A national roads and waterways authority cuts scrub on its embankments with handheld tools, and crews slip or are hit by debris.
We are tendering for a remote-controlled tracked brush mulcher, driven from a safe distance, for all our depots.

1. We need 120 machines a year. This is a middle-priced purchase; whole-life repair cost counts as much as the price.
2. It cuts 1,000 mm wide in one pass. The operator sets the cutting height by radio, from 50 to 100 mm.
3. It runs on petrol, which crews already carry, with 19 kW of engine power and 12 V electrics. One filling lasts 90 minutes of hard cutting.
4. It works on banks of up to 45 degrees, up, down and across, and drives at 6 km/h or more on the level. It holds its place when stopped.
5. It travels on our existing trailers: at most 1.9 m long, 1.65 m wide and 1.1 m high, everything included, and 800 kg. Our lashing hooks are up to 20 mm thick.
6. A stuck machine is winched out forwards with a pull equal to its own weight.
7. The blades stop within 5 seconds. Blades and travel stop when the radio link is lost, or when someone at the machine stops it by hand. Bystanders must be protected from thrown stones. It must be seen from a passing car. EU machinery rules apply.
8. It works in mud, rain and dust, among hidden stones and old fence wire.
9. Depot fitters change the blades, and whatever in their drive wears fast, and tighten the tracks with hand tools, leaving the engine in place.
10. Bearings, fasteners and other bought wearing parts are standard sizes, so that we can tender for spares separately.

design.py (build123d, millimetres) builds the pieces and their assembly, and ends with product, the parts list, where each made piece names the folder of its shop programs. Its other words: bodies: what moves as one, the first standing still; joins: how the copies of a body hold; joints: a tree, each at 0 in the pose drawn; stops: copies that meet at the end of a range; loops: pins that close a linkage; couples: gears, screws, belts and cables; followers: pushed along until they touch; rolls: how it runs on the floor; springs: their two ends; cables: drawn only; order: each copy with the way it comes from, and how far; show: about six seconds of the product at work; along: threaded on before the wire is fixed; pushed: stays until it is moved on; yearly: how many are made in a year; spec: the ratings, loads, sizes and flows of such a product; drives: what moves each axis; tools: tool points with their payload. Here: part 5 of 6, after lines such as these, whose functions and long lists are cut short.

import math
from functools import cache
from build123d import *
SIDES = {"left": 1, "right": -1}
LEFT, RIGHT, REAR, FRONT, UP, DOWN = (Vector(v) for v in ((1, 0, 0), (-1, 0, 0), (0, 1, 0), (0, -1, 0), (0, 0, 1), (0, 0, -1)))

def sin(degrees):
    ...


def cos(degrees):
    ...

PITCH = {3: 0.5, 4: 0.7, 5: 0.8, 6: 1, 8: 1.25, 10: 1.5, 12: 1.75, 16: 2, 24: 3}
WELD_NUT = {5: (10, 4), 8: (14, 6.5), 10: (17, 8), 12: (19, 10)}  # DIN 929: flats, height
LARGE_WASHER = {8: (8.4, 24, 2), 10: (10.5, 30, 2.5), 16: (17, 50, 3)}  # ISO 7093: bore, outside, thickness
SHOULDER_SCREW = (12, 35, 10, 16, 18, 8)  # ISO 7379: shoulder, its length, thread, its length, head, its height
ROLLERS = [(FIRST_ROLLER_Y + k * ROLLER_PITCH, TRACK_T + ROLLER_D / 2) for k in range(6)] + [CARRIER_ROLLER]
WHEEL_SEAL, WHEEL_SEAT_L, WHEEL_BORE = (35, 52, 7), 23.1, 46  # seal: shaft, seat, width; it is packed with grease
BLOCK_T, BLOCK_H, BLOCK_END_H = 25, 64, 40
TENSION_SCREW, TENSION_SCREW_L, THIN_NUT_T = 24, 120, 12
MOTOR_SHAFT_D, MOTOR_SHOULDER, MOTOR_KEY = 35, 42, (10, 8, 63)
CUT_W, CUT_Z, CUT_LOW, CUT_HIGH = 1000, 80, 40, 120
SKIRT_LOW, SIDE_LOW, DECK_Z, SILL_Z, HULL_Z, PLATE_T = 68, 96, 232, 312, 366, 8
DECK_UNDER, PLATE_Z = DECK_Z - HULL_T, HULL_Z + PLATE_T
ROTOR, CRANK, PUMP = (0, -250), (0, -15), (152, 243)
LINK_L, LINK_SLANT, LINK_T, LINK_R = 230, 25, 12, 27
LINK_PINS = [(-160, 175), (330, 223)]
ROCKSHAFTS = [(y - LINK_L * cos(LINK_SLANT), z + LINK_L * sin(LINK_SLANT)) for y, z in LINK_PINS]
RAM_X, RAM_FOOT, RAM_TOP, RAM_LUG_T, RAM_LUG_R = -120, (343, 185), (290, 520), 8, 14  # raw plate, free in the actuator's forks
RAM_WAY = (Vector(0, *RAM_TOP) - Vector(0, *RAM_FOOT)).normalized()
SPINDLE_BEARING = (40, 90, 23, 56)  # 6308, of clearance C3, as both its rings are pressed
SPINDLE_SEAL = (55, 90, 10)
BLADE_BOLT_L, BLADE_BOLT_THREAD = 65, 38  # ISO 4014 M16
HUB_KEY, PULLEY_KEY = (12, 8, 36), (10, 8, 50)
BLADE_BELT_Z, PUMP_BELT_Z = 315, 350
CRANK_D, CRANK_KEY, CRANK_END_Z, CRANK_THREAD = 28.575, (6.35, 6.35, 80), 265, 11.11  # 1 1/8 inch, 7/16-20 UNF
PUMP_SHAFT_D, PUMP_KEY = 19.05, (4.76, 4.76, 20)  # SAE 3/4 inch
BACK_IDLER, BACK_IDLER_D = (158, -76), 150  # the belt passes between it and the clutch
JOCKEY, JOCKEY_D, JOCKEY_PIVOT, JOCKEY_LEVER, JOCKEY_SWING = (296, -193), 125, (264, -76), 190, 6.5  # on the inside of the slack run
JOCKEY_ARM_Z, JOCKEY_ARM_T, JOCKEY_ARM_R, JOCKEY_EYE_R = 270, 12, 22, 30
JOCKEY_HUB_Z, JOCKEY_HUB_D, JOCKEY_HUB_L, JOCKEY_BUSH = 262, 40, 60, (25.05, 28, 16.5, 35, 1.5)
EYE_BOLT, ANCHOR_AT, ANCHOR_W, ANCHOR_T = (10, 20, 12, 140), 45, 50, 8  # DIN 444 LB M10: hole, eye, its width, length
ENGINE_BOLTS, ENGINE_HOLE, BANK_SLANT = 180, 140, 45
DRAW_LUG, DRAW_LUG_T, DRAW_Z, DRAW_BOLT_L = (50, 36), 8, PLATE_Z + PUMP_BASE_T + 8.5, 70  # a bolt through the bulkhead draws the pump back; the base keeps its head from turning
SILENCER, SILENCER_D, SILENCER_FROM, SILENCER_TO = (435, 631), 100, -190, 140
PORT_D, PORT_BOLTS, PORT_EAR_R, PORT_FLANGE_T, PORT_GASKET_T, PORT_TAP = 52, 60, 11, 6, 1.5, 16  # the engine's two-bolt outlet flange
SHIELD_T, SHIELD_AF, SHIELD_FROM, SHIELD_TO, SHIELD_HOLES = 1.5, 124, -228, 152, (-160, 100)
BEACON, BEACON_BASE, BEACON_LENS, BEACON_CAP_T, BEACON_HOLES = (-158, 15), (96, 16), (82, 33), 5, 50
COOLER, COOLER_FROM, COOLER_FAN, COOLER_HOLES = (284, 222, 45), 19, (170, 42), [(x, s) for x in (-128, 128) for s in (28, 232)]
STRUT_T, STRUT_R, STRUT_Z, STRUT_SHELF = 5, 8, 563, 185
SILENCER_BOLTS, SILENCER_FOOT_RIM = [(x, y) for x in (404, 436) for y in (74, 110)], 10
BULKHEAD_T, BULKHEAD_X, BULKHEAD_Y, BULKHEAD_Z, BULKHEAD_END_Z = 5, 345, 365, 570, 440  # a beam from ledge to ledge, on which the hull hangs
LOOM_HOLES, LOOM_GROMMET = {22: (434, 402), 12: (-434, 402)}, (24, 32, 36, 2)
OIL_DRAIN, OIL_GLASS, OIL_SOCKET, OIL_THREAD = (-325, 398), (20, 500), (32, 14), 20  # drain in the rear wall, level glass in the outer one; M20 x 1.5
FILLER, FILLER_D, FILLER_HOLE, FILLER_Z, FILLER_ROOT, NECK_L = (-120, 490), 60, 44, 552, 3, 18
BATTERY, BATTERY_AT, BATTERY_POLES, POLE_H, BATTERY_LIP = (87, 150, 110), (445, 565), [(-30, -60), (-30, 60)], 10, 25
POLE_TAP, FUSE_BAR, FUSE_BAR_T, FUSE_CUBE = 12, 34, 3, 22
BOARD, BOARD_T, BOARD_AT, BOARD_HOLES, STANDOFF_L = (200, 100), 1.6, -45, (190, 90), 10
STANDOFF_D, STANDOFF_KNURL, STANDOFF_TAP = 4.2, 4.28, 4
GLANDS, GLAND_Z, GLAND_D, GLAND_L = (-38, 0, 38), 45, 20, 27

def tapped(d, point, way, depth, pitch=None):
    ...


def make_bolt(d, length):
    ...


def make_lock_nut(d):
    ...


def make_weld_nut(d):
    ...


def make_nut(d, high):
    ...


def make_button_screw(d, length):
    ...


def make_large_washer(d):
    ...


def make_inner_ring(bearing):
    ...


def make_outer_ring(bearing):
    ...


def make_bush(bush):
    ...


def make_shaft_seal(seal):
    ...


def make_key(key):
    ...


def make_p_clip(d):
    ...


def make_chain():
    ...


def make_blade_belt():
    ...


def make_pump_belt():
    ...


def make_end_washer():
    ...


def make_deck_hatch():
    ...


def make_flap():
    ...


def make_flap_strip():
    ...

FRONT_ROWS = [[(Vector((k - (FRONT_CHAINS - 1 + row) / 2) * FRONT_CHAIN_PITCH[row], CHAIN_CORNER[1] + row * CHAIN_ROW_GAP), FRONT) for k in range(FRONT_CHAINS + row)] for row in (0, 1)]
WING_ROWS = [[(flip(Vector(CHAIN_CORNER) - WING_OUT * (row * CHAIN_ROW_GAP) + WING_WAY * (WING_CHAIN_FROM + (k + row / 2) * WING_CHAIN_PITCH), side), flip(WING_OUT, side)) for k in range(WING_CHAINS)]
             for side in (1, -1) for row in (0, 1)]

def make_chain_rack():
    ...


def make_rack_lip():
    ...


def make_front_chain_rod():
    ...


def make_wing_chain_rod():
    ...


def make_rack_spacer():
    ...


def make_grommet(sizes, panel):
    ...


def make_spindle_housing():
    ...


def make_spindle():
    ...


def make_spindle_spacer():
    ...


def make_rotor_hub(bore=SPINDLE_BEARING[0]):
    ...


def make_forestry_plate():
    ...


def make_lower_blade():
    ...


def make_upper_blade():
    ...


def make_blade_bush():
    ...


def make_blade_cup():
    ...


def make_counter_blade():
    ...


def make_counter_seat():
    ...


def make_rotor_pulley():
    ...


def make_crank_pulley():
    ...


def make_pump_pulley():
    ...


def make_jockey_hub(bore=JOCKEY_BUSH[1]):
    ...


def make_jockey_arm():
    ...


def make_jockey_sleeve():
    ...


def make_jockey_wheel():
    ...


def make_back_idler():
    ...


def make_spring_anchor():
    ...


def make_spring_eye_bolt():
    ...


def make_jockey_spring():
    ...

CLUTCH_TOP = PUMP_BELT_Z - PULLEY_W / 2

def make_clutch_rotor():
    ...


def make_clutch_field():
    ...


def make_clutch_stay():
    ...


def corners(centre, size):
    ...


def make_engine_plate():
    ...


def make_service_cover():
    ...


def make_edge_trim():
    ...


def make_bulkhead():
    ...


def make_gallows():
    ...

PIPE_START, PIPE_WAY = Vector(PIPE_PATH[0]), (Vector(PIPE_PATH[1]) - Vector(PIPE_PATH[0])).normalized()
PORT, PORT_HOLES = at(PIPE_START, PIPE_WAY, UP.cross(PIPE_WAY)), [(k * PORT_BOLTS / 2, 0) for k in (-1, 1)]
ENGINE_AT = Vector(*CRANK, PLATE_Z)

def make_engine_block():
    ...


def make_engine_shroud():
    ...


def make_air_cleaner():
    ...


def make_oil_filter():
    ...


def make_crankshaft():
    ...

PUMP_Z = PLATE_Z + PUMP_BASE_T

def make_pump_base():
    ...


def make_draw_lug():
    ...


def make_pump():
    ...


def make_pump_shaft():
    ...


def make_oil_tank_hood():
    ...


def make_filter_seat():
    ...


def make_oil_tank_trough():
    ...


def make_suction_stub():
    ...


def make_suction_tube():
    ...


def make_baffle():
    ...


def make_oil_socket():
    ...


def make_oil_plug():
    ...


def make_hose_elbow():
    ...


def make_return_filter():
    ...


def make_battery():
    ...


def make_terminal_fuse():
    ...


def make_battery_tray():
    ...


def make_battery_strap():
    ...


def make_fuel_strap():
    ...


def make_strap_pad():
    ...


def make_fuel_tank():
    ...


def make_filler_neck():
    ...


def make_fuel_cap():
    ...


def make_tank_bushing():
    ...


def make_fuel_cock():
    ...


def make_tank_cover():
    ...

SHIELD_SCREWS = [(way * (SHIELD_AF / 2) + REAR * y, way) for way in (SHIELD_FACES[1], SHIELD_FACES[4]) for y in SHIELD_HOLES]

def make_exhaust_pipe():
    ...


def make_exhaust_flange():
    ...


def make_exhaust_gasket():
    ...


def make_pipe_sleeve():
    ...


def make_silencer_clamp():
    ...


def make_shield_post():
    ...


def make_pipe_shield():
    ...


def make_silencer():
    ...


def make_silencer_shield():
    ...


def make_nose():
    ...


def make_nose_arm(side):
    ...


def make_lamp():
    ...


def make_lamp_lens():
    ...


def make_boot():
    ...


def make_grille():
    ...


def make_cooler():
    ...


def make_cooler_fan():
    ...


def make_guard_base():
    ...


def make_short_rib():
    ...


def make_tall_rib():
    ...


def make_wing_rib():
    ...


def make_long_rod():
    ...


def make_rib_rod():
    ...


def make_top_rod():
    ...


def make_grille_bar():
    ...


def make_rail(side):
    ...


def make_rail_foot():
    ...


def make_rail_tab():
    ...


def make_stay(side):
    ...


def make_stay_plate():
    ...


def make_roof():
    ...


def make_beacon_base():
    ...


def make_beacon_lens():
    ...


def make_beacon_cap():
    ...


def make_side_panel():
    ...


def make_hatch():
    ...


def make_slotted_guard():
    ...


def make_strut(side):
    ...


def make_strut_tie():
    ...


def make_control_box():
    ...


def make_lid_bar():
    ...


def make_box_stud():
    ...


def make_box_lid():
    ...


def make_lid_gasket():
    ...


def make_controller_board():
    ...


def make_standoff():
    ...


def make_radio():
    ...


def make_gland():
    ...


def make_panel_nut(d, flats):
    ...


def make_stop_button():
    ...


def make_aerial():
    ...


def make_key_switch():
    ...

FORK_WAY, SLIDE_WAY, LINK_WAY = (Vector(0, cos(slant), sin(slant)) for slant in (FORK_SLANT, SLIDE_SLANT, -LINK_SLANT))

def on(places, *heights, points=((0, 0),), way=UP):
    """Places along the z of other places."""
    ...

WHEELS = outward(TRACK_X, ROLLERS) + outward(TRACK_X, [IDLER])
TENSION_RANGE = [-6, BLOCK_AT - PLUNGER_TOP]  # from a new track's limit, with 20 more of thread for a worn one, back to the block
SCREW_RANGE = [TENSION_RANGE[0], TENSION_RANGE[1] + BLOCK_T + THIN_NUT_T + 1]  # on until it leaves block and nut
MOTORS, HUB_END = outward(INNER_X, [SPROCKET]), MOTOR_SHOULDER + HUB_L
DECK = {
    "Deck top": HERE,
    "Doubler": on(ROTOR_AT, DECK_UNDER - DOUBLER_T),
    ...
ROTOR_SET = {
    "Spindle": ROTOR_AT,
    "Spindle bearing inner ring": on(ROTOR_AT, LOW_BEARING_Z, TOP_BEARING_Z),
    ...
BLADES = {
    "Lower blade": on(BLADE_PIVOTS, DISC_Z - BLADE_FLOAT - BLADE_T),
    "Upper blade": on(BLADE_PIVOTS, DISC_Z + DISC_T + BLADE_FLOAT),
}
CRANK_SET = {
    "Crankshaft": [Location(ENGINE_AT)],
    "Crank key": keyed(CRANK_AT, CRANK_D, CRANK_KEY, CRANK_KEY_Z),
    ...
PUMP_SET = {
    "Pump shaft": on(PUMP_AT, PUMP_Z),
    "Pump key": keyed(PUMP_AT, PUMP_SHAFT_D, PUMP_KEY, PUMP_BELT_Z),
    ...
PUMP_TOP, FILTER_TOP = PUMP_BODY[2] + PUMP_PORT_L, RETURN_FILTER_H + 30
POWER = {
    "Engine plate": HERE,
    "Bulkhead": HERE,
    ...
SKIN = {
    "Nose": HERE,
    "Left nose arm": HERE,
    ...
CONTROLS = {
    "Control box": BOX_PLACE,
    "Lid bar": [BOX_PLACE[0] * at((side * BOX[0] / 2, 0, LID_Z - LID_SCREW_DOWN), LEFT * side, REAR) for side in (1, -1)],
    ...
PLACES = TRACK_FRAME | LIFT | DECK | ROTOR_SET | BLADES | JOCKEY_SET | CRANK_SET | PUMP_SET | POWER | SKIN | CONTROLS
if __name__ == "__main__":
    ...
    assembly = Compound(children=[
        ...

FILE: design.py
        *[place * make_jockey_sleeve() for place in PLACES["Back idler sleeve"]],  # Back idler sleeve
        *[place * make_bolt(12, 80) for place in PLACES["Back idler bolt"]],  # Back idler bolt
        *[place * make_chain_rack() for place in PLACES["Chain rack"]],  # Chain rack
        *[place * make_rack_lip() for place in PLACES["Rack lip"]],  # Rack lip
        *[place * make_chain() for place in PLACES["Chain"]],  # Chain
        *[place * make_front_chain_rod() for place in PLACES["Front chain rod"]],  # Front chain rod
        *[place * make_wing_chain_rod() for place in PLACES["Wing chain rod"]],  # Wing chain rod
        *[place * make_rack_spacer() for place in PLACES["Rack spacer"]],  # Rack spacer
        *[place * make_bolt(8, 50) for place in PLACES["Rack bolt"]],  # Rack bolt
        *[place * make_lock_nut(8) for place in PLACES["Rack nut"]],  # Rack nut
        *[place * make_flap() for place in PLACES["Flap"]],  # Flap
        *[place * make_flap_strip() for place in PLACES["Flap strip"]],  # Flap strip
        *[place * make_bolt(8, 25) for place in PLACES["Flap bolt"]],  # Flap bolt
        *[place * make_lock_nut(8) for place in PLACES["Flap nut"]],  # Flap nut
        *[place * make_counter_blade() for place in PLACES["Counter blade"]],  # Counter blade
        *[place * make_counter_seat() for place in PLACES["Counter seat"]],  # Counter seat
        *[place * make_bolt(16, 45) for place in PLACES["Counter blade bolt"]],  # Counter blade bolt
        *[place * make_lock_nut(16) for place in PLACES["Counter blade nut"]],  # Counter blade nut
        *[place * make_spindle_housing() for place in PLACES["Spindle housing"]],  # Spindle housing
        *[place * make_bolt(10, 30) for place in PLACES["Housing bolt"]],  # Housing bolt
        *[place * make_outer_ring(SPINDLE_BEARING) for place in PLACES["Spindle bearing outer ring"]],  # Spindle bearing outer ring
        *[place * make_shaft_seal(SPINDLE_SEAL) for place in PLACES["Spindle seal"]],  # Spindle seal
        *[place * make_blade_belt() for place in PLACES["Blade belt"]],  # Blade belt
        *[place * make_jockey_spring() for place in PLACES["Jockey spring"]],  # Jockey spring
        *[place * make_spring_anchor() for place in PLACES["Spring anchor"]],  # Spring anchor
        *[place * make_spring_eye_bolt() for place in PLACES["Spring eye bolt"]],  # Spring eye bolt
        *[place * make_nut(10, 8.4) for place in PLACES["Spring nut"]],  # Spring nut
        *[place * make_clutch_stay() for place in PLACES["Clutch stay"]],  # Clutch stay
        *[place * make_bolt(8, 16) for place in PLACES["Clutch stay bolt"]],  # Clutch stay bolt
        *[place * make_weld_nut(8) for place in PLACES["Clutch stay nut"]],  # Clutch stay nut
        *[place * make_deck_hatch() for place in PLACES["Deck hatch"]],  # Deck hatch
        *[place * make_bolt(8, 20) for place in PLACES["Deck hatch bolt"]],  # Deck hatch bolt
        *[place * make_lock_nut(8) for place in PLACES["Deck hatch nut"]],  # Deck hatch nut
        *[place * make_spindle() for place in PLACES["Spindle"]],  # Spindle
        *[place * make_inner_ring(SPINDLE_BEARING) for place in PLACES["Spindle bearing inner ring"]],  # Spindle bearing inner ring
        *[place * make_spindle_spacer() for place in PLACES["Spindle spacer"]],  # Spindle spacer
        *[place * make_rotor_pulley() for place in PLACES["Rotor pulley"]],  # Rotor pulley
        *[place * make_key(PULLEY_KEY) for place in PLACES["Pulley key"]],  # Pulley key
        *[place * make_key(HUB_KEY) for place in PLACES["Rotor hub key"]],  # Rotor hub key
        *[place * make_rotor_hub() for place in PLACES["Rotor hub"]],  # Rotor hub
        *[place * make_forestry_plate() for place in PLACES["Forestry plate"]],  # Forestry plate
        *[place * make_end_washer() for place in PLACES["Spindle washer"]],  # Spindle washer
        *[place * make_bolt(16, 35) for place in PLACES["Spindle bolt"]],  # Spindle bolt
        *[place * make_blade_bush() for place in PLACES["Blade bush"]],  # Blade bush
        *[place * make_blade_cup() for place in PLACES["Blade cup"]],  # Blade cup
        *[place * make_bolt(16, BLADE_BOLT_L) for place in PLACES["Blade bolt"]],  # Blade bolt
        *[place * make_lock_nut(16) for place in PLACES["Blade nut"]],  # Blade nut
        *[place * make_lower_blade() for place in PLACES["Lower blade"]],  # Lower blade
        *[place * make_upper_blade() for place in PLACES["Upper blade"]],  # Upper blade
        *[place * make_jockey_arm() for place in PLACES["Jockey arm"]],  # Jockey arm
        *[place * make_jockey_hub() for place in PLACES["Jockey hub"]],  # Jockey hub
        *[place * make_bush(JOCKEY_BUSH) for place in PLACES["Jockey bush"]],  # Jockey bush
        *[place * make_jockey_sleeve() for place in PLACES["Jockey sleeve"]],  # Jockey sleeve
        *[place * make_bolt(12, 70) for place in PLACES["Jockey bolt"]],  # Jockey bolt
        *[place * make_jockey_wheel() for place in PLACES["Jockey wheel"]],  # Jockey wheel
        *[place * make_back_idler() for place in PLACES["Back idler wheel"]],  # Back idler wheel
        *[place * make_crankshaft() for place in PLACES["Crankshaft"]],  # Crankshaft
        *[place * make_key(CRANK_KEY) for place in PLACES["Crank key"]],  # Crank key
        *[place * make_crank_pulley() for place in PLACES["Crank pulley"]],  # Crank pulley
        *[place * make_clutch_rotor() for place in PLACES["Clutch rotor"]],  # Clutch rotor
        *[place * make_bolt(CRANK_THREAD, 38) for place in PLACES["Crank bolt"]],  # Crank bolt
        *[place * make_pump_shaft() for place in PLACES["Pump shaft"]],  # Pump shaft
        *[place * make_key(PUMP_KEY) for place in PLACES["Pump key"]],  # Pump key
        *[place * make_pump_pulley() for place in PLACES["Pump pulley"]],  # Pump pulley
        *[place * make_large_washer(8) for place in PLACES["Pump pulley washer"]],  # Pump pulley washer
        *[place * make_bolt(8, 20) for place in PLACES["Pump pulley bolt"]],  # Pump pulley bolt
        *[place * make_engine_plate() for place in PLACES["Engine plate"]],  # Engine plate
        *[place * make_bulkhead() for place in PLACES["Bulkhead"]],  # Bulkhead
        *[place * make_grommet(LOOM_GROMMET, BULKHEAD_T) for place in PLACES["Loom grommet"]],  # Loom grommet
        *[place * make_gallows() for place in PLACES["Gallows"]],  # Gallows
        *[place * make_bolt(10, 20) for place in PLACES["Plate bolt"]],  # Plate bolt
        *[place * make_engine_block() for place in PLACES["Engine block"]],  # Engine block
        *[place * make_engine_shroud() for place in PLACES["Engine shroud"]],  # Engine shroud
        *[place * make_air_cleaner() for place in PLACES["Air cleaner"]],  # Air cleaner
        *[place * make_oil_filter() for place in PLACES["Oil filter"]],  # Oil filter
        *[place * make_bolt(10, 25) for place in PLACES["Engine bolt"]],  # Engine bolt
        *[place * make_clutch_field() for place in PLACES["Clutch field"]],  # Clutch field
        *[place * make_service_cover() for place in PLACES["Service cover"]],  # Service cover
        *[place * make_bolt(8, 12) for place in PLACES["Service cover bolt"]],  # Service cover bolt
        *[place * make_edge_trim() for place in PLACES["Edge trim"]],  # Edge trim
        *[place * make_p_clip(22) for place in PLACES["Large clip"]],  # Large clip
        *[place * make_p_clip(12) for place in PLACES["Small clip"]],  # Small clip
        *[place * make_button_screw(6, 10) for place in PLACES["Clip screw"]],  # Clip screw
        *[place * make_pump_base() for place in PLACES["Pump base"]],  # Pump base
        *[place * make_draw_lug() for place in PLACES["Draw lug"]],  # Draw lug
        *[place * make_bolt(10, DRAW_BOLT_L) for place in PLACES["Draw bolt"]],  # Draw bolt
        *[place * make_lock_nut(10) for place in PLACES["Draw nut"]],  # Draw nut
        *[place * make_large_washer(8) for place in PLACES["Pump base washer"]],  # Pump base washer
        *[place * make_bolt(8, 20) for place in PLACES["Pump base bolt"]],  # Pump base bolt
        *[place * make_pump() for place in PLACES["Pump"]],  # Pump
        *[place * make_bolt(10, 25) for place in PLACES["Pump bolt"]],  # Pump bolt
        *[place * make_pump_belt() for place in PLACES["Pump belt"]],  # Pump belt
        *[place * make_oil_tank_hood() for place in PLACES["Oil tank hood"]],  # Oil tank hood
        *[place * make_oil_tank_trough() for place in PLACES["Oil tank trough"]],  # Oil tank trough
        *[place * make_suction_stub() for place in PLACES["Suction stub"]],  # Suction stub
        *[place * make_suction_tube() for place in PLACES["Suction tube"]],  # Suction tube
        *[place * make_baffle() for place in PLACES["Baffle"]],  # Baffle
        *[place * make_oil_socket() for place in PLACES["Oil socket"]],  # Oil socket
        *[place * make_oil_plug() for place in PLACES["Drain plug"]],  # Drain plug
        *[place * make_oil_plug() for place in PLACES["Sight glass"]],  # Sight glass
        *[place * make_bolt(8, 12) for place in PLACES["Oil tank bolt"]],  # Oil tank bolt
        *[place * make_filter_seat() for place in PLACES["Filter seat"]],  # Filter seat
        *[place * make_return_filter() for place in PLACES["Return filter"]],  # Return filter
        *[place * make_bolt(6, 16) for place in PLACES["Filter screw"]],  # Filter screw
        *[place * make_hose_elbow() for place in PLACES["Hose elbow"]],  # Hose elbow
        *[place * make_battery_tray() for place in PLACES["Battery tray"]],  # Battery tray
        *[place * make_battery() for place in PLACES["Battery"]],  # Battery
        *[place * make_battery_strap() for place in PLACES["Battery strap"]],  # Battery strap
        *[place * make_bolt(8, 16) for place in PLACES["Battery bolt"]],  # Battery bolt
        *[place * make_weld_nut(8) for place in PLACES["Battery nut"]],  # Battery nut
        *[place * make_terminal_fuse() for place in PLACES["Terminal fuse"]],  # Terminal fuse
        *[place * make_button_screw(6, 10) for place in PLACES["Pole screw"]],  # Pole screw
        *[place * make_fuel_tank() for place in PLACES["Fuel tank"]],  # Fuel tank
        *[place * make_filler_neck() for place in PLACES["Filler neck"]],  # Filler neck
        *[place * make_fuel_cap() for place in PLACES["Fuel cap"]],  # Fuel cap
        *[place * make_tank_bushing() for place in PLACES["Tank bushing"]],  # Tank bushing
        *[place * make_fuel_cock() for place in PLACES["Fuel cock"]],  # Fuel cock
        *[place * make_fuel_strap() for place in PLACES["Fuel strap"]],  # Fuel strap
        *[place * make_strap_pad() for place in PLACES["Strap pad"]],  # Strap pad
        *[place * make_bolt(8, 12) for place in PLACES["Fuel strap bolt"]],  # Fuel strap bolt
        *[place * make_weld_nut(8) for place in PLACES["Fuel strap nut"]],  # Fuel strap nut
        *[place * make_exhaust_pipe() for place in PLACES["Exhaust pipe"]],  # Exhaust pipe
        *[place * make_exhaust_flange() for place in PLACES["Exhaust flange"]],  # Exhaust flange
        *[place * make_exhaust_gasket() for place in PLACES["Exhaust gasket"]],  # Exhaust gasket
        *[place * make_bolt(8, 20) for place in PLACES["Exhaust bolt"]],  # Exhaust bolt
        *[place * make_pipe_sleeve() for place in PLACES["Pipe sleeve"]],  # Pipe sleeve
        *[place * make_shield_post() for place in PLACES["Shield post"]],  # Shield post
        *[place * make_pipe_shield() for place in PLACES["Pipe shield"]],  # Pipe shield
        *[place * make_button_screw(6, 12) for place in PLACES["Pipe shield screw"]],  # Pipe shield screw
        *[place * make_silencer() for place in PLACES["Silencer"]],  # Silencer
        *[place * make_silencer_clamp() for place in PLACES["Silencer clamp"]],  # Silencer clamp
        *[place * make_bolt(8, 16) for place in PLACES["Silencer bolt"]],  # Silencer bolt
        *[place * make_silencer_shield() for place in PLACES["Silencer shield"]],  # Silencer shield
        *[place * make_button_screw(6, 12) for place in PLACES["Silencer shield screw"]],  # Silencer shield screw
        *[place * make_nose() for place in PLACES["Nose"]],  # Nose
        *[place * make_nose_arm(1) for place in PLACES["Left nose arm"]],  # Left nose arm
        *[place * make_nose_arm(-1) for place in PLACES["Right nose arm"]],  # Right nose arm
        *[place * make_bolt(10, 16) for place in PLACES["Nose bolt"]],  # Nose bolt
        *[place * make_weld_nut(10) for place in PLACES["Nose nut"]],  # Nose nut
        *[place * make_lamp() for place in PLACES["Lamp"]],  # Lamp
        *[place * make_lamp_lens() for place in PLACES["Lamp lens"]],  # Lamp lens
        *[place * make_boot() for place in PLACES["Lamp boot"]],  # Lamp boot
        *[place * make_button_screw(5, 16) for place in PLACES["Lamp screw"]],  # Lamp screw
        *[place * make_lock_nut(5) for place in PLACES["Lamp nut"]],  # Lamp nut
        *[place * make_grille() for place in PLACES["Grille"]],  # Grille
        *[place * make_bolt(8, 12) for place in PLACES["Grille bolt"]],  # Grille bolt
        *[place * make_weld_nut(8) for place in PLACES["Grille nut"]],  # Grille nut
        *[place * make_button_screw(6, 8) for place in PLACES["Grille screw"]],  # Grille screw
        *[place * make_cooler() for place in PLACES["Oil cooler"]],  # Oil cooler
        *[place * make_cooler_fan() for place in PLACES["Cooler fan"]],  # Cooler fan
        *[place * make_button_screw(6, 12) for place in PLACES["Cooler screw"]],  # Cooler screw
        *[place * make_guard_base() for place in PLACES["Guard base"]],  # Guard base
        *[place * make_bolt(8, 12) for place in PLACES["Guard bolt"]],  # Guard bolt
        *[place * make_short_rib() for place in PLACES["Short rib"]],  # Short rib
        *[place * make_tall_rib() for place in PLACES["Tall rib"]],  # Tall rib
        *[place * make_wing_rib() for place in PLACES["Wing rib"]],  # Wing rib
        *[place * make_long_rod() for place in PLACES["Long rod"]],  # Long rod
        *[place * make_rib_rod() for place in PLACES["Rib rod"]],  # Rib rod
        *[place * make_top_rod() for place in PLACES["Top rod"]],  # Top rod
        *[place * make_grille_bar() for place in PLACES["Grille bar"]],  # Grille bar
        *[place * make_rail(1) for place in PLACES["Left rail"]],  # Left rail
        *[place * make_rail(-1) for place in PLACES["Right rail"]],  # Right rail
        *[place * make_rail_foot() for place in PLACES["Rail foot"]],  # Rail foot
        *[place * make_bolt(8, 16) for place in PLACES["Rail foot bolt"]],  # Rail foot bolt
        *[place * make_weld_nut(8) for place in PLACES["Rail foot nut"]],  # Rail foot nut
        *[place * make_rail_tab() for place in PLACES["Rail tab"]],  # Rail tab
        *[place * make_stay(1) for place in PLACES["Left stay"]],  # Left stay
        *[place * make_stay(-1) for place in PLACES["Right stay"]],  # Right stay
        *[place * make_stay_plate() for place in PLACES["Stay plate"]],  # Stay plate
        *[place * make_bolt(8, 30) for place in PLACES["Stay bolt"]],  # Stay bolt
        *[place * make_roof() for place in PLACES["Roof"]],  # Roof
        *[place * make_bolt(8, 20) for place in PLACES["Roof bolt"]],  # Roof bolt
        *[place * make_weld_nut(8) for place in PLACES["Roof nut"]],  # Roof nut
        *[place * make_beacon_base() for place in PLACES["Beacon"]],  # Beacon
        *[place * make_beacon_lens() for place in PLACES["Beacon lens"]],  # Beacon lens
        *[place * make_beacon_cap() for place in PLACES["Beacon cap"]],  # Beacon cap
        *[place * make_boot() for place in PLACES["Beacon boot"]],  # Beacon boot
        *[place * make_button_screw(5, 12) for place in PLACES["Beacon screw"]],  # Beacon screw
        *[place * make_side_panel() for place in PLACES["Side panel"]],  # Side panel
        *[place * make_hatch() for place in PLACES["Hatch"]],  # Hatch
        *[place * make_button_screw(5, 10) for place in PLACES["Hatch screw"]],  # Hatch screw
        *[place * make_weld_nut(5) for place in PLACES["Hatch nut"]],  # Hatch nut
        *[place * make_button_screw(6, 8) for place in PLACES["Panel plug screw"]],  # Panel plug screw
        *[place * make_slotted_guard() for place in PLACES["Slotted guard"]],  # Slotted guard
        *[place * make_tank_cover() for place in PLACES["Tank cover"]],  # Tank cover
        *[place * make_button_screw(6, 8) for place in PLACES["Tank cover screw"]],  # Tank cover screw
        *[place * make_strut(1) for place in PLACES["Left strut"]],  # Left strut
        *[place * make_strut(-1) for place in PLACES["Right strut"]],  # Right strut
        *[place * make_strut_tie() for place in PLACES["Strut tie"]],  # Strut tie
        *[place * make_bolt(8, 25) for place in PLACES["Strut tie bolt"]],  # Strut tie bolt
        *[place * make_bolt(10, 25) for place in PLACES["Panel bolt"]],  # Panel bolt
        *[place * make_control_box() for place in PLACES["Control box"]],  # Control box
        *[place * make_lid_bar() for place in PLACES["Lid bar"]],  # Lid bar
        *[place * make_box_stud() for place in PLACES["Box stud"]],  # Box stud
        *[place * make_lock_nut(6) for place in PLACES["Box nut"]],  # Box nut
        *[place * make_standoff() for place in PLACES["Standoff"]],  # Standoff
        *[place * make_controller_board() for place in PLACES["Controller board"]],  # Controller board
        *[place * make_button_screw(3, 5) for place in PLACES["Board screw"]],  # Board screw
        *[place * make_radio() for place in PLACES["Radio receiver"]],  # Radio receiver
        *[place * make_button_screw(3, 6) for place in PLACES["Radio screw"]],  # Radio screw
        *[place * make_gland() for place in PLACES["Gland"]],  # Gland
        *[place * make_panel_nut(GLAND_D, 26) for place in PLACES["Gland nut"]],  # Gland nut
        *[place * make_lid_gasket() for place in PLACES["Lid gasket"]],  # Lid gasket
        *[place * make_box_lid() for place in PLACES["Box lid"]],  # Box lid
        *[place * make_button_screw(5, 8) for place in PLACES["Lid screw"]],  # Lid screw
        *[place * make_stop_button() for place in PLACES["Stop button"]],  # Stop button
        *[place * make_key_switch() for place in PLACES["Key switch"]],  # Key switch
        *[place * make_aerial() for place in PLACES["Aerial"]],  # Aerial
        *[place * make_panel_nut(22, 27) for place in PLACES["Switch nut"]],  # Switch nut
    ])

# ---------------------------------------------------------------- the product
S235, S355, C45, WEAR_STEEL, STAINLESS = "mild steel S235", "structural steel S355", "steel C45", "wear steel 450 HB", "stainless steel 304"
GREY_IRON, DUCTILE_IRON = "cast iron", "ductile iron"
BLACK, GREY, YELLOW, STOVE_BLACK, ZINC, BLACKENED = "#26262a paint", "#5c5a5e paint", "#e8cf3c paint", "#38363a paint", "zinc steel", "blackened steel"
ENGINE = "petrol engine, V-twin 779 cc, 19 kW at 3600 rpm, vertical shaft 1 1/8 inch, 12 V starter, 26 A charging coil, allowed by its maker to run at 45 degrees all round"
CLUTCH = "electromagnetic blade clutch with brake, 12 V 50 W, 270 N m, brake 30 N m, bore 1 1/8 inch, pulley 2 x SPB 125"
TANDEM_PUMP = "tandem axial piston pump 2 x 10 cc, 175 bar, SAE A, with charge pump, bypass screws, 12 V proportional and brake valves, and hand pump to release the brakes"
WHEEL_MOTOR = "orbital hydraulic wheel motor 250 cc, 175 bar, 630 N m, with spring-applied brake"
ACTUATOR = "electric linear actuator 12 V 180 W, 10000 N, 5 mm/s, stroke 100, self-locking, with adjustable end switches"  # set to the lift's range
BUSH = "flanged composite bush 30 x 34 x 26, flange 42"
JOCKEY_PULLEY = "V idler pulley 2 x SPB 125, pressed steel, with double-row sealed ball bearing"
BACK_PULLEY = "flat idler pulley 150 x 43, pressed steel, with double-row sealed ball bearing"
OIL_COOLER = "oil cooler 284 x 222 with fan 12 V 60 W"
LED_BAR, LED_BEACON = "LED light bar 12 V 8 W, IP67", "LED beacon 12 V 10 W, IP67"
SILENCER_THREADS = [tapped(8, (x - SILENCER[0], y, STRUT_Z - SILENCER[1]), UP, 16) for x, y in SILENCER_BOLTS] + [tapped(6, point - way * SHIELD_T, -way, 14 - SHIELD_T) for point, way in SHIELD_SCREWS]
ENGINE_THREADS = [*(tapped(10, p, UP, 26) for p in corners((0, 0), (ENGINE_BOLTS, ENGINE_BOLTS))), *(tapped(8, place.position - ENGINE_AT, -PIPE_WAY, PORT_TAP) for place in on([PORT], -PORT_GASKET_T, points=PORT_HOLES))]


def made(folder, material, finish, *threads):
    return {"folder": folder, "material": material, "finish": finish} | ({"threads": list(threads)} if threads else {})


def bought(name, material, finish, grams, *threads):
    return {"bought": name, "material": material, "finish": finish, "grams": grams} | ({"threads": list(threads)} if threads else {})


def threaded(d, length, pitch, point=(0, 0, 0)):
    return tapped(d, point, DOWN, length, pitch) | {"male": True}


def large_washer(d):
    bore, outside, t = LARGE_WASHER[d]
    return bought(f"large washer ISO 7093 M{d}, {bore} x {outside} x {t}", "steel", ZINC, round((outside**2 - bore**2) * t * 0.00617, 1))


def weld_nut(d):
    flats, high = WELD_NUT[d]
    return bought(f"hexagon weld nut DIN 929 M{d}", "steel", BLACK, round((0.866 * flats**2 - 0.6 * d**2) * high * 0.00785, 1), tapped(d, (0, 0, 0), UP, high))


def shaft_seal(seal, grams):
    return bought("rotary shaft seal {} x {} x {}, type AS, nbr".format(*seal), "rubber", "black rubber", grams)


def parallel_key(key):
    return bought("parallel key, form A, {} x {} x {}".format(*key), "steel", "steel", round(math.prod(key) * 0.0075, 1))


# Bolts are of class 8.8, those of the blades 10.9.
PIECES = {
    "Rubber track": bought("rubber track 180 x 60 x 53, steel cords and cores", "rubber NR", "#3a3634 rubber", 38000) | {"flexible": True},
    "Left outer plate": made("left_outer_plate", S235, BLACK),
    "Right outer plate": made("right_outer_plate", S235, BLACK),
    "Inner plate": made("inner_plate", S355, BLACK),
    "Frame boss": made("boss", S355, BLACK),
    "Frame bush": bought(BUSH, "steel", "bronze", 45),
    "Frame tie": made("frame_tie", S355, BLACK),
    "Link stop": made("link_stop", S355, BLACK),
    "Slide pad": made("slide_pad", "acetal (POM)", "black plastic"),
    "Pad bolt": {"bought": "ISO4017 M8x25", "finish": "blackened steel"},
    "Saddle": made("saddle", S355, BLACK),
    "Guide": made("guide", S355, BLACK),
    "Screw block": made("screw_block", S355, BLACK, tapped(TENSION_SCREW, (0, 0, 0), UP, BLOCK_T)),
    "Access cover": made("access_cover", S235, BLACK),
    "Cover bolt": {"bought": "ISO4017 M8x16"},
    "Cover nut": weld_nut(8),
    "Lashing eye": made("lashing_eye", S355, BLACK),
    "Eye bolt": {"bought": "ISO4017 M10x25", "finish": "blackened steel"},
    "Eye nut": weld_nut(10),
    "Frame plug screw": {"bought": "ISO7380 M6x8"},
    "Roller": made("roller", GREY_IRON, BLACK),
    "Idler": made("idler", GREY_IRON, BLACK),
    "Wheel bearing inner ring": {"bought": "BEARING 6205"},
    "Wheel bearing outer ring": {"bought": "BEARING 6205"},
    "Bearing spacer": made("bearing_spacer", S235, "steel"),
    "Wheel seal": shaft_seal(WHEEL_SEAL, 17.9),
    "Axle": made("axle", C45, BLACKENED),
    "Axle spacer": made("axle_spacer", C45, BLACKENED),
    "Outer axle bolt": {"bought": "ISO4017 M12x25", "finish": "blackened steel"},
    "Carrier axle bolt": {"bought": "ISO4017 M12x25"},
    "Inner axle bolt": {"bought": "ISO4017 M12x25"},
    "Idler axle bolt": {"bought": "ISO4017 M12x25"},
    "Fork": made("fork", S355, BLACK),
    "Slide": made("slide", S355, BLACK),
    "Disc spring stack": bought("disc spring DIN 2093 A, 40 x 20.4 x 2.25, 6500 N, stack of 72 in nested pairs", "spring steel", "blackened steel", 1180),
    "Plunger": made("plunger", C45, ZINC),
    "Keeper pin": {"bought": "ISO2338 6x40"},
    "Tension screw": {"bought": "ISO4017 M24x120"},
    "Tension lock nut": {"bought": "ISO4035 M24"},
    "Wheel motor": bought(WHEEL_MOTOR, "cast iron", BLACK, 19500),
    "Wheel motor shaft": bought(WHEEL_MOTOR, "steel", "steel", 1300, tapped(16, UP * (HUB_END - 0.5), DOWN, 36)),
    "Motor bolt": {"bought": "ISO4017 M12x45"},
    "Motor nut": {"bought": "ISO7040 M12"},
    "Motor key": parallel_key(MOTOR_KEY),
    "Sprocket hub": made("sprocket_hub", DUCTILE_IRON, BLACK),
    "Hub washer": made("end_washer", S355, BLACKENED),
    "Hub bolt": {"bought": "ISO4017 M16x35", "finish": "blackened steel"},
    "Sprocket": made("sprocket", WEAR_STEEL, BLACK),
    "Sprocket bolt": {"bought": "ISO4017 M12x35", "finish": "blackened steel"},
    "Cross beam": made("cross_beam", S355, BLACK),
    "Beam flange": made("beam_flange", S355, BLACK),
    "Beam bolt": {"bought": "ISO4017 M12x30"},
    "Beam nut": weld_nut(12),
    "Actuator lug": made("actuator_lug", S355, BLACK),
    "Rockshaft": made("rockshaft", S355, ZINC),
    "Rockshaft stub": made("rockshaft_stub", S355, ZINC),
    "Link": made("link", S355, BLACK),
    "Link pin": made("link_pin", S355, BLACK),
    "Pin washer": large_washer(16),
    "Pin bolt": {"bought": "ISO4017 M16x25", "finish": "blackened steel"},
    "Link cap": made("link_cap", S235, BLACKENED),
    "Cap screw": {"bought": "ISO10642 M8x20", "finish": "blackened steel"},
    "Actuator case": bought(ACTUATOR, "aluminium", "dark grey paint", 3090),
    "Actuator rod": bought(ACTUATOR, "stainless steel", "stainless steel", 1130),
    "Actuator bolt": bought("shoulder screw 12 x 35, M10, ISO 7379, 12.9", "steel", BLACKENED, 53, threaded(10, SHOULDER_SCREW[3], 1.5, DOWN * SHOULDER_SCREW[1])),
    "Actuator nut": {"bought": "ISO7040 M10"},
    "Deck top": made("deck_top", S355, BLACK),
    "Doubler": made("doubler", S355, BLACK),
    "Long rib": made("long_rib", S355, BLACK),
    "Cross rib": made("cross_rib", S355, BLACK),
    "Deck wall": made("deck_wall", S235, BLACK),
    "Hull side": made("hull_side", S355, BLACK),
    "Skid": made("skid", S355, BLACK),
    "Hull plug screw": {"bought": "ISO7380 M6x8"},
    "Boss": made("boss", S355, BLACK),
    "Rockshaft bush": bought(BUSH, "steel", "bronze", 45),
    "Hood": made("hood", S235, GREY),
    "Arch": made("arch", S235, BLACK),
    "Tow lug": made("tow_lug", S355, BLACK),
    "Tow sleeve": made("tow_sleeve", S355, ZINC),
    "Tow bolt": {"bought": "ISO4017 M16x200"},
    "Tow nut": {"bought": "ISO7040 M16"},
    "Step wall": made("step_wall", S355, BLACK),
    "Ledge": made("ledge", S355, BLACK),
    "Tray": made("tray", S235, BLACK),
    "Tank stop": made("tank_stop", S235, BLACK),
    "Grommet": bought("rubber grommet for a 20 mm hole, 20 x 15, 3 mm panel", "rubber EPDM", "black rubber", 2.2),
    "Belt guard": made("belt_guard", S235, BLACK),
    "Belt guard bolt": {"bought": "ISO4017 M8x12"},
    "Belt guard nut": weld_nut(8),
    "Post": made("post", S355, BLACK),
    "Post washer": large_washer(10),
    "Post bolt": {"bought": "ISO4017 M10x20"},
    "Idler post": made("idler_post", S355, BLACK),
    "Back idler sleeve": bought(BACK_PULLEY, "steel", "zinc steel", 230),
    "Back idler bolt": {"bought": "ISO4017 M12x80"},
    "Chain rack": made("chain_rack", S355, ZINC),
    "Rack lip": made("rack_lip", S235, ZINC),
    "Chain": bought("link chain DIN5685-A 6 x 24, 5 links, zinc-plated", "steel", "zinc steel", 84),
    "Front chain rod": made("front_chain_rod", S235, ZINC),
    "Wing chain rod": made("wing_chain_rod", S235, ZINC),
    "Rack spacer": made("rack_spacer", S235, BLACK),
    "Rack bolt": {"bought": "ISO4017 M8x50"},
    "Rack nut": {"bought": "ISO7040 M8"},
    "Flap": made("flap", "rubber NR", "black rubber"),
    "Flap strip": made("flap_strip", S235, ZINC),
    "Flap bolt": {"bought": "ISO4017 M8x25"},
    "Flap nut": {"bought": "ISO7040 M8"},
    "Counter blade": made("counter_blade", WEAR_STEEL, BLACK),
    "Counter seat": made("counter_seat", S235, BLACK),
    "Counter blade bolt": {"bought": "ISO4017 M16x45"},
    "Counter blade nut": {"bought": "ISO7040 M16"},
    "Spindle housing": made("spindle_housing", GREY_IRON, BLACK),
    "Housing bolt": {"bought": "ISO4017 M10x30"},
    "Spindle bearing outer ring": bought("deep groove ball bearing 6308-2RS C3, 40 x 90 x 23", "steel", "steel", 450),
    "Spindle seal": shaft_seal(SPINDLE_SEAL, 58),
    "Blade belt": bought("banded V-belt 2 x XPB 1500, cogged, aramid cord", "rubber CR", "black rubber", 660) | {"flexible": True},
    "Jockey spring": made("jockey_spring", "spring steel", "steel"),
    "Spring anchor": made("spring_anchor", S355, BLACK),
    "Spring eye bolt": bought("swing bolt DIN 444 LB M10 x 140, threaded to the eye", "steel", "zinc steel", 92, threaded(10, EYE_BOLT[3] - 15, 1.5, (0, 0, -15))),
    "Spring nut": {"bought": "ISO4032 M10"},
    "Clutch stay": made("clutch_stay", S235, ZINC),
    "Clutch stay bolt": {"bought": "ISO4017 M8x16"},
    "Clutch stay nut": weld_nut(8),
    "Deck hatch": made("deck_hatch", S355, BLACK),
    "Deck hatch bolt": {"bought": "ISO4017 M8x20", "finish": "blackened steel"},
    "Deck hatch nut": {"bought": "ISO7040 M8"},
    "Spindle": made("spindle", C45, "steel"),
    "Spindle bearing inner ring": bought("deep groove ball bearing 6308-2RS C3, 40 x 90 x 23", "steel", "steel", 185),
    "Spindle spacer": made("spindle_spacer", S235, "steel"),
    "Rotor pulley": made("rotor_pulley", GREY_IRON, BLACKENED),
    "Pulley key": parallel_key(PULLEY_KEY),
    "Rotor hub key": parallel_key(HUB_KEY),
    "Rotor hub": made("rotor_hub", S355, BLACK),
    "Forestry plate": made("forestry_plate", S355, BLACK),
    "Spindle washer": made("end_washer", S355, BLACKENED),
    "Spindle bolt": {"bought": "ISO4017 M16x35"},
    "Blade bush": made("blade_bush", C45, BLACKENED),
    "Blade cup": made("blade_cup", C45, BLACKENED),
    "Blade bolt": bought("hexagon bolt ISO 4014 M16 x 65, class 10.9", "steel", ZINC, 132, threaded(16, BLADE_BOLT_THREAD, 2, DOWN * (BLADE_BOLT_L - BLADE_BOLT_THREAD))),
    "Blade nut": {"bought": "ISO7040 M16"},
    "Lower blade": made("lower_blade", WEAR_STEEL, BLACK),
    "Upper blade": made("upper_blade", WEAR_STEEL, BLACK),
    "Jockey arm": made("jockey_arm", S355, BLACKENED),
    "Jockey hub": made("jockey_hub", S355, BLACKENED),
    "Jockey bush": bought("flanged composite bush 25 x 28 x 16.5, flange 35", "steel", "bronze", 19.4),
    "Jockey sleeve": bought(JOCKEY_PULLEY, "steel", "zinc steel", 230),
    "Jockey bolt": {"bought": "ISO4017 M12x70"},
    "Jockey wheel": bought(JOCKEY_PULLEY, "steel", "zinc steel", 1100),
    "Back idler wheel": bought(BACK_PULLEY, "steel", "zinc steel", 1200),
    "Crankshaft": bought(ENGINE, "steel", "steel", 1800, tapped(CRANK_THREAD, UP * (CRANK_END_Z - PLATE_Z), UP, 36, 1.27)),
    "Crank key": parallel_key(CRANK_KEY),
    "Crank pulley": made("crank_pulley", C45, BLACKENED),
    "Clutch rotor": bought(CLUTCH, "steel", "zinc steel", 4800),
    "Crank bolt": bought("hexagon bolt 7/16-20 UNF x 1 1/2, grade 8", "steel", "zinc steel", 42, threaded(CRANK_THREAD, 38, 1.27)),
    "Pump shaft": bought(TANDEM_PUMP, "steel", "steel", 400, tapped(8, UP * (CLUTCH_TOP + 0.5 - PUMP_Z), UP, 22)),
    "Pump key": parallel_key(PUMP_KEY),
    "Pump pulley": made("pump_pulley", C45, BLACKENED),
    "Pump pulley washer": large_washer(8),
    "Pump pulley bolt": {"bought": "ISO4017 M8x20"},
    "Engine plate": made("engine_plate", S355, BLACK),
    "Bulkhead": made("bulkhead", S355, BLACK),
    "Loom grommet": bought("rubber grommet for a 32 mm hole, 32 x 24, 5 mm panel", "rubber EPDM", "black rubber", 5.2),
    "Gallows": made("gallows", S355, BLACK),
    "Plate bolt": {"bought": "ISO4017 M10x20"},
    "Engine block": bought(ENGINE, "aluminium", "#3e3e42 paint", 39700, *ENGINE_THREADS),
    "Engine shroud": bought(ENGINE, "PP", "black plastic", 3000),
    "Air cleaner": bought(ENGINE, "PP", "black plastic", 2200),
    "Oil filter": bought(ENGINE, "steel", "#1f5c99 paint", 300),
    "Engine bolt": {"bought": "ISO4017 M10x25"},
    "Clutch field": bought(CLUTCH, "steel", "zinc steel", 1800),
    "Service cover": made("service_cover", S235, BLACK),
    "Service cover bolt": {"bought": "ISO4017 M8x12"},
    "Edge trim": bought("rubber edge trim, U section for 8 mm plate, 280 long", "rubber EPDM", "black rubber", 14) | {"flexible": True},
    "Large clip": bought("rubber-lined clamp DIN 3016 D, 22 x 15", "steel", "black rubber", 18),
    "Small clip": bought("rubber-lined clamp DIN 3016 D, 12 x 15", "steel", "black rubber", 13),
    "Clip screw": {"bought": "ISO7380 M6x10"},
    "Pump base": made("pump_base", S355, ZINC),
    "Draw lug": made("draw_lug", S355, ZINC),
    "Draw bolt": {"bought": "ISO4017 M10x70"},
    "Draw nut": {"bought": "ISO7040 M10"},
    "Pump base washer": large_washer(8),
    "Pump base bolt": {"bought": "ISO4017 M8x20"},
    "Pump": bought(TANDEM_PUMP, "cast iron", BLACK, 19000, threaded(OIL_THREAD, 12, 1.5, UP * PUMP_TOP)),
    "Pump bolt": {"bought": "ISO4017 M10x25"},
    "Pump belt": bought("V-belt XPB 1060, cogged, aramid cord", "rubber CR", "black rubber", 193) | {"flexible": True},
    "Oil tank hood": made("oil_tank_hood", S235, BLACK),
    "Oil tank trough": made("oil_tank_trough", S235, BLACK),
    "Suction stub": bought("weld-on hose tail for 19 mm hose, bore 15", "steel", BLACK, 52),
    "Suction tube": made("suction_tube", S235, "steel"),
    "Baffle": made("baffle", S235, "steel"),
    "Oil socket": bought("weld-on socket M20 x 1.5, 32 x 14", "steel", BLACK, 56, tapped(OIL_THREAD, (0, 0, 0), UP, OIL_SOCKET[1], 1.5)),
    "Drain plug": bought("magnetic drain plug M20 x 1.5 with captive NBR seal", "steel", ZINC, 62, threaded(OIL_THREAD, OIL_SOCKET[1] - 2, 1.5)),
    "Sight glass": bought("oil sight glass M20 x 1.5 with captive NBR seal", "aluminium", "aluminium", 16, threaded(OIL_THREAD, OIL_SOCKET[1] - 2, 1.5)),
    "Oil tank bolt": {"bought": "ISO4017 M8x12"},
    "Filter seat": made("filter_seat", S235, BLACK),
    "Return filter": bought("tank-top return filter 10 um, 30 l/min, with filler, breather and flange O-ring", "aluminium", "aluminium", 650, threaded(OIL_THREAD, 12, 1.5, UP * FILTER_TOP)),
    "Filter screw": {"bought": "ISO4017 M6x16"},
    "Hose elbow": bought("hose elbow 90 degrees, swivel nut M20 x 1.5, with crimp ferrule", "steel", ZINC, 170, tapped(OIL_THREAD, (0, 0, 0), DOWN, 12, 1.5)),
    "Battery tray": made("battery_tray", S235, BLACK),
    "Battery": bought("lithium starter battery LiFePO4 12 V 8 Ah, 480 A, with protection and thermistor", "ABS", "black plastic", 1500, *(tapped(6, (*p, BATTERY[2] + POLE_H), DOWN, POLE_TAP) for p in BATTERY_POLES)),
    "Battery strap": made("battery_strap", S235, BLACK),
    "Battery bolt": {"bought": "ISO4017 M8x16"},
    "Battery nut": weld_nut(8),
    "Terminal fuse": bought("battery terminal fuse 40 A, 58 V, with holder and cap", "PA6", "black plastic", 45),
    "Pole screw": {"bought": "ISO7380 M6x10"},
    "Fuel tank": made("fuel_tank", "HDPE", "black plastic"),
    "Filler neck": bought("spin-weld filler neck M60 x 4", "HDPE", "black plastic", 28, threaded(FILLER_D, 16, 4, (0, 0, NECK_L))),
    "Fuel cap": bought("fuel cap M60 x 4 with gasket and roll-over vent", "PA6", "black plastic", 55, tapped(FILLER_D, (0, 0, 0), DOWN, 16, 4)),
    "Tank bushing": bought("fuel tank bushing for a 20 mm hole, bore 10, 5 mm wall", "rubber NBR", "black rubber", 5),
    "Fuel cock": bought("push-in fuel shut-off cock with strainer, elbow, tails for 6 mm hose", "steel", ZINC, 70),
    "Fuel strap": made("fuel_strap", S235, ZINC),
    "Strap pad": made("strap_pad", "foam", "black rubber"),
    "Fuel strap bolt": {"bought": "ISO4017 M8x12"},
    "Fuel strap nut": weld_nut(8),
    "Exhaust pipe": made("exhaust_pipe", S235, STOVE_BLACK),
    "Exhaust flange": made("exhaust_flange", S235, STOVE_BLACK),
    "Exhaust gasket": bought("exhaust flange gasket, graphite on a steel core, two bolts 60 apart", "stainless steel", "dark grey paint", 8),
    "Exhaust bolt": {"bought": "ISO4017 M8x20"},
    "Pipe sleeve": bought("exhaust sleeve gasket 35 x 41 x 25, graphite in steel mesh", "stainless steel", "dark grey paint", 22),
    "Shield post": made("shield_post", S235, STOVE_BLACK),
    "Pipe shield": made("pipe_shield", S235, STOVE_BLACK),
    "Pipe shield screw": {"bought": "ISO7380 M6x12"},
    "Silencer": bought("silencer 100 x 330 for a 26 hp twin, slit inlet for a 35 pipe", "stainless steel", STOVE_BLACK, 3600, *SILENCER_THREADS),
    "Silencer clamp": bought("exhaust band clamp 43-47 x 18 with M6 bolt", "stainless steel", "stainless steel", 48),
    "Silencer bolt": {"bought": "ISO4017 M8x16"},
    "Silencer shield": made("silencer_shield", STAINLESS, "stainless steel"),
    "Silencer shield screw": {"bought": "ISO7380 M6x12"},
    "Nose": made("nose", S235, BLACK),
    "Left nose arm": made("left_nose_arm", S235, BLACK),
    "Right nose arm": made("right_nose_arm", S235, BLACK),
    "Nose bolt": {"bought": "ISO4017 M10x16"},
    "Nose nut": weld_nut(10),
    "Lamp": bought(LED_BAR, "aluminium", BLACK, 70),
    "Lamp lens": bought(LED_BAR, "PC", "clear", 4),
    "Lamp boot": bought(LED_BAR, "rubber EPDM", "black rubber", 1.2),
    "Lamp screw": {"bought": "ISO7380 M5x16"},
    "Lamp nut": {"bought": "ISO7040 M5"},
    "Grille": made("grille", S235, GREY),
    "Grille bolt": {"bought": "ISO4017 M8x12"},
    "Grille nut": weld_nut(8),
    "Grille screw": {"bought": "ISO7380 M6x8"},
    "Oil cooler": bought(OIL_COOLER, "aluminium", BLACK, 3200, *(tapped(6, p, DOWN, 14) for p in COOLER_HOLES)),
    "Cooler fan": bought(OIL_COOLER, "PA6", "black plastic", 800),
    "Cooler screw": {"bought": "ISO7380 M6x12"},
    "Guard base": made("guard_base", S235, BLACK),
    "Guard bolt": {"bought": "ISO4017 M8x12"},
    "Short rib": made("short_rib", S235, BLACK),
    "Tall rib": made("tall_rib", S235, BLACK),
    "Wing rib": made("wing_rib", S235, BLACK),
    "Long rod": made("long_rod", S235, BLACK),
    "Rib rod": made("rib_rod", S235, BLACK),
    "Top rod": made("top_rod", S235, BLACK),
    "Grille bar": made("grille_bar", S235, BLACK),
    "Left rail": made("left_rail", S235, YELLOW),
    "Right rail": made("right_rail", S235, YELLOW),
    "Rail foot": made("rail_foot", S235, YELLOW),
    "Rail foot bolt": {"bought": "ISO4017 M8x16"},
    "Rail foot nut": weld_nut(8),
    "Rail tab": made("rail_tab", S355, YELLOW),
    "Left stay": made("left_stay", S235, YELLOW),
    "Right stay": made("right_stay", S235, YELLOW),
    "Stay plate": made("stay_plate", S235, YELLOW),
    "Stay bolt": {"bought": "ISO4017 M8x30"},
    "Roof": made("roof", S235, BLACK),
    "Roof bolt": {"bought": "ISO4017 M8x20"},
    "Roof nut": weld_nut(8),
    "Beacon": bought(LED_BEACON, "aluminium", BLACK, 180, *(tapped(5, (k * BEACON_HOLES / 2, 0), UP, 12) for k in (-1, 1))),
    "Beacon lens": bought(LED_BEACON, "PC", "clear", 60),
    "Beacon cap": bought(LED_BEACON, "aluminium", BLACK, 30),
    "Beacon boot": bought(LED_BEACON, "rubber EPDM", "black rubber", 1.2),
    "Beacon screw": {"bought": "ISO7380 M5x12"},
    "Side panel": made("side_panel", S235, GREY),
    "Hatch": made("hatch", S235, GREY),
    "Hatch screw": {"bought": "ISO7380 M5x10"},
    "Hatch nut": weld_nut(5),
    "Panel plug screw": {"bought": "ISO7380 M6x8"},
    "Slotted guard": made("slotted_guard", S355, GREY),
    "Tank cover": made("tank_cover", S235, GREY),
    "Tank cover screw": {"bought": "ISO7380 M6x8"},
    "Left strut": made("left_strut", S355, BLACK),
    "Right strut": made("right_strut", S355, BLACK),
    "Strut tie": made("strut_tie", S355, BLACK),
    "Strut tie bolt": {"bought": "ISO4017 M8x25"},
    "Panel bolt": {"bought": "ISO4017 M10x25"},
    "Control box": made("control_box", S235, BLACK),
    "Lid bar": made("lid_bar", S235, BLACK),
    "Box stud": {"bought": "STUD M6x16"},
    "Box nut": {"bought": "ISO7040 M6"},
    "Standoff": bought("press-in spacer M3 x 10, closed end, knurled head", "steel", ZINC, 0.94, tapped(3, UP * STANDOFF_L, DOWN, STANDOFF_TAP)),
    "Controller board": made("controller_board", "FR4", "green"),
    "Board screw": {"bought": "ISO7380 M3x5"},
    "Radio receiver": bought("industrial radio receiver 2.4 GHz, 12 V 2 W, serial output and stop contact", "ABS", "dark grey plastic", 160),
    "Radio screw": {"bought": "ISO7380 M3x6"},
    "Gland": bought("cable gland M20 x 1.5, IP68, with a sealing insert for its cables", "PA6", "black plastic", 12, threaded(GLAND_D, 9, 1.5)),
    "Gland nut": bought("lock nut M20 x 1.5 for a cable gland", "PA6", "black plastic", 3, tapped(GLAND_D, (0, 0, 0), UP, 6, 1.5)),
    "Lid gasket": made("lid_gasket", "foam", "black rubber"),
    "Box lid": made("box_lid", S235, BLACK),
    "Lid screw": {"bought": "ISO7380 M5x8"},
    "Stop button": bought("emergency stop button 22 mm, mushroom 40, 2 NC, 10 A", "PA6", "#c0281e plastic", 60, threaded(22, 13, 1.5)),
    "Key switch": bought("key switch 22 mm, off-run, 10 A", "PA6", "black plastic", 55, threaded(22, 13, 1.5)),
    "Aerial": bought("puck aerial 2.4 GHz, M22 stud, IP67", "ABS", "black plastic", 45, threaded(22, 13, 1.5)),
    "Switch nut": bought("ring nut M22 x 1.5 for a panel switch", "PA6", "black plastic", 3, tapped(22, (0, 0, 0), UP, 6, 1.5)),
}


def every(*names):
    return [f"{name}-{k + 1}" for name in names for k in range(len(PLACES[name]))]


def share(k, of, *names):
    """The k-th of so many equal shares of each piece's copies."""
    return [copy for name in names for copy in every(name)[k * len(PLACES[name]) // of:(k + 1) * len(PLACES[name]) // of]]


def joined(kind, first, *others):
    """Joins each copy of others to the copy of first that it belongs to."""
    mine = every(first)
    return [[copy, mine[k * len(mine) // len(PLACES[name])], kind] for name in others for k, copy in enumerate(every(name))]


def axis_of(copy):
    name, number = copy.rsplit("-", 1)
    return Plane(PLACES[name][int(number) - 1]).z_dir


def xyz(vector):
    return [round(v, 4) for v in Vector(vector)]


def put(copies, way=UP, travel=600):
    return {"put": [copies] if isinstance(copies, str) else copies, "from": xyz(way), "travel": travel}


def led(copies, *moves):
    return {"put": [copies] if isinstance(copies, str) else copies, "path": [xyz(move) for move in moves]}


def fit(copies, travel=130):
    """Steps that bring screws, nuts and washers in along their own axes."""
    ways = {}
    for copy in copies:
        ways.setdefault(tuple(xyz(axis_of(copy))), []).append(copy)
    return [put(some, way, travel) for way, some in ways.items()]


def singly(travel, *names):
    """Screws and nuts in close quarters, one a step."""
    return [put(copy, axis_of(copy), travel) for copy in every(*names)]


def hinge(name, on, point, axis, moves=None, **more):
    return {"name": name, "type": "hinge", "on": on, "moves": moves or name, "at": xyz(point), "axis": xyz(axis)} | more


WHEEL_NAMES = [f"{side} roller {k + 1}" for side in SIDES for k in range(len(ROLLERS))] + [f"{side} idler" for side in SIDES]
WHEEL_COPIES, WHEEL_COUNT = every("Roller", "Idler"), len(WHEELS)
WHEEL_SIDES = [k for k in (0, 1) for _ in ROLLERS] + [0, 1]
AXLE_PARTS = ("Axle", "Axle spacer", "Bearing spacer", "Wheel bearing inner ring")
BLADE_NAMES = [f"{level} blade {k}" for level in ("lower", "upper") for k in (1, 2)]

BODIES = {
    "frame": [],
    "hull": every(*DECK, *POWER, *SKIN, *CONTROLS),
    **{name: share(k, 2, "Rockshaft", "Rockshaft stub", "Link", "Link pin", "Pin washer", "Pin bolt", "Link cap", "Cap screw") for k, name in enumerate(("front rocker", "rear rocker"))},
    "actuator case": ["Actuator case-1", "Actuator bolt-1", "Actuator nut-1"],
    "actuator rod": ["Actuator rod-1", "Actuator bolt-2", "Actuator nut-2"],
    "crank": every(*CRANK_SET),
    "pump": every(*PUMP_SET),
    "rotor": every(*ROTOR_SET),
    "jockey arm": every("Jockey arm", "Jockey hub", "Jockey bush", "Jockey sleeve", "Jockey bolt"),
    "jockey wheel": every("Jockey wheel"),
    "back idler": every("Back idler wheel"),
    **{name: [copy] for name, copy in zip(BLADE_NAMES, every(*BLADES))},
    **{name: [WHEEL_COPIES[k], *share(k, WHEEL_COUNT, "Wheel bearing outer ring", "Wheel seal")] for k, name in enumerate(WHEEL_NAMES)},
}
for k, side in enumerate(SIDES):
    BODIES[f"{side} sprocket"] = share(k, 2, "Wheel motor shaft", "Motor key", "Sprocket hub", "Hub washer", "Hub bolt", "Sprocket", "Sprocket bolt")
    BODIES[f"{side} fork"] = share(k, 2, "Fork", "Slide", "Disc spring stack", "Plunger", "Keeper pin", "Idler axle bolt") + share(WHEEL_COUNT - 2 + k, WHEEL_COUNT, *AXLE_PARTS)
    BODIES[f"{side} tension screw"] = share(k, 2, "Tension screw")


def link_slant(cut):
    return math.degrees(math.asin(sin(LINK_SLANT) + (cut - CUT_Z) / LINK_L))


def actuator_travel(cut):
    moved = Vector(LINK_L * (cos(LINK_SLANT) - cos(link_slant(cut))), cut - CUT_Z)
    return round(math.dist(Vector(RAM_TOP) + moved, Vector(RAM_FOOT)) - math.dist(RAM_TOP, RAM_FOOT), 1)


LIFT_RANGE = [actuator_travel(cut) for cut in (CUT_LOW, CUT_HIGH)]
JOINTS = [
    *(hinge(f"{side} sprocket", "frame", place.position, LEFT) for side, place in zip(SIDES, PLACES["Sprocket"])),
    hinge("actuator foot", "frame", (RAM_X, *RAM_FOOT), LEFT, "actuator case"),
    {"name": "lift", "type": "slide", "on": "actuator case", "moves": "actuator rod", "at": [RAM_X, *RAM_TOP], "axis": xyz(RAM_WAY), "range": LIFT_RANGE},
    hinge("front rocker", "frame", (0, *LINK_PINS[0]), RIGHT),
    hinge("rear rocker", "frame", (0, *LINK_PINS[1]), RIGHT),
    hinge("hull", "rear rocker", (0, *ROCKSHAFTS[1]), LEFT),
    hinge("crank", "hull", ENGINE_AT, DOWN),
    hinge("pump", "hull", (*PUMP, PUMP_Z), DOWN),
    hinge("rotor", "hull", (*ROTOR, DECK_Z), DOWN),
    hinge("jockey arm", "hull", (*JOCKEY_PIVOT, JOCKEY_ARM_Z), UP, range=[-JOCKEY_SWING, JOCKEY_SWING]),  # on its spring; unhooked, it swings right clear of the belt
    hinge("jockey wheel", "jockey arm", (*JOCKEY, BLADE_BELT_Z), DOWN),
    hinge("back idler", "hull", (*BACK_IDLER, BLADE_BELT_Z), DOWN),
    *(hinge(name, "rotor", place.position, UP, holds_by="load") for name, place in zip(BLADE_NAMES, sum(BLADES.values(), []))),  # flung outward; a stone folds them back
    *({"name": f"{side} tension screw", "type": "screw", "on": "frame", "moves": f"{side} tension screw", "at": xyz(PLACES["Screw block"][k].position), "axis": xyz(SLIDE_WAY), "pitch": PITCH[TENSION_SCREW],
       "range": [360 * travel / PITCH[TENSION_SCREW] for travel in SCREW_RANGE], "comes_out": True, "holds_by": share(k, 2, "Tension lock nut", "Tension screw")} for k, side in enumerate(SIDES)),
    *({"name": f"{side} fork", "type": "slide", "on": "frame", "moves": f"{side} fork", "at": xyz(PLACES["Guide"][k].position), "axis": xyz(SLIDE_WAY), "range": TENSION_RANGE} for k, side in enumerate(SIDES)),
    *(hinge(name, name.replace("idler", "fork") if "idler" in name else "frame", place.position, LEFT) for name, place in zip(WHEEL_NAMES, WHEELS)),
]

JOINS = [
    *joined("weld", "Inner plate", "Frame boss", "Saddle", "Screw block", "Frame tie", "Link stop", "Beam nut"),
    *joined("press", "Frame boss", "Frame bush"),  # a wrapped bush is sold 0.05 over its seat, and drawn as fitted
    *([copy, f"{side.title()} outer plate-1", "weld"] for k, side in enumerate(SIDES) for copy in share(k, 2, "Saddle", "Screw block", "Frame tie", "Eye nut", "Cover nut")),
    *joined("weld", "Guide", "Saddle", "Screw block"),
    *joined("weld", "Fork", "Slide"),
    *joined("press", "Slide", "Keeper pin"),  # m6 in H7, a light drive fit; the guide's walls keep it in
    *([ring, copy, "press"] for k, copy in enumerate(WHEEL_COPIES) for ring in share(k, WHEEL_COUNT, "Wheel bearing outer ring", "Wheel seal")),
    *joined("weld", "Cross beam", "Beam flange", "Actuator lug"),
    *joined("weld", "Rockshaft", "Rockshaft stub"),
    *joined("weld", "Link", "Link pin"),
    *joined("weld", "Deck top", "Doubler", "Long rib", "Cross rib", "Deck wall", "Counter seat", "Hull side", "Hood", "Arch", "Tow lug", "Step wall", "Post", "Idler post", "Spring anchor", "Clutch stay nut"),
    *joined("weld", "Doubler", "Long rib"),
    *joined("weld", "Cross rib", "Long rib", "Hull side", "Post", "Idler post"),
    *joined("weld", "Hull side", "Skid", "Boss", "Ledge", "Nose nut"),
    *joined("weld", "Arch", "Hull side", "Tow lug"),
    *joined("weld", "Deck wall", "Hull side", "Long rib", "Counter seat"),
    *joined("weld", "Tray", "Hull side", "Tank stop", "Fuel strap nut", "Battery nut", "Belt guard nut"),
    *joined("press", "Boss", "Rockshaft bush"),
    *joined("weld", "Chain rack", "Front chain rod", "Wing chain rod", "Rack lip"),
    *([copy, rod, "linked"] for copy, rod in zip(every("Chain"), (rod for rod, row in zip(every("Front chain rod", "Wing chain rod"), FRONT_ROWS + WING_ROWS) for _ in row))),
    *joined("press", "Spindle housing", "Spindle bearing outer ring", "Spindle seal"),
    *joined("press", "Spindle", "Spindle bearing inner ring"),
    *joined("weld", "Forestry plate", "Rotor hub"),
    *joined("weld", "Jockey arm", "Jockey hub"),
    *joined("press", "Jockey hub", "Jockey bush"),
    *joined("weld", "Pump base", "Draw lug"),
    *joined("weld", "Engine plate", "Bulkhead", "Gallows"),
    *joined("weld", "Bulkhead", "Gallows"),
    *joined("weld", "Oil tank trough", "Oil tank hood", "Suction stub", "Baffle"),
    *joined("weld", "Suction stub", "Suction tube"),
    ["Oil socket-1", "Oil tank hood-1", "weld"], ["Oil socket-2", "Oil tank trough-1", "weld"],
    *joined("weld", "Oil tank hood", "Filter seat"),
    *joined("weld", "Fuel tank", "Filler neck"),  # spin-welded
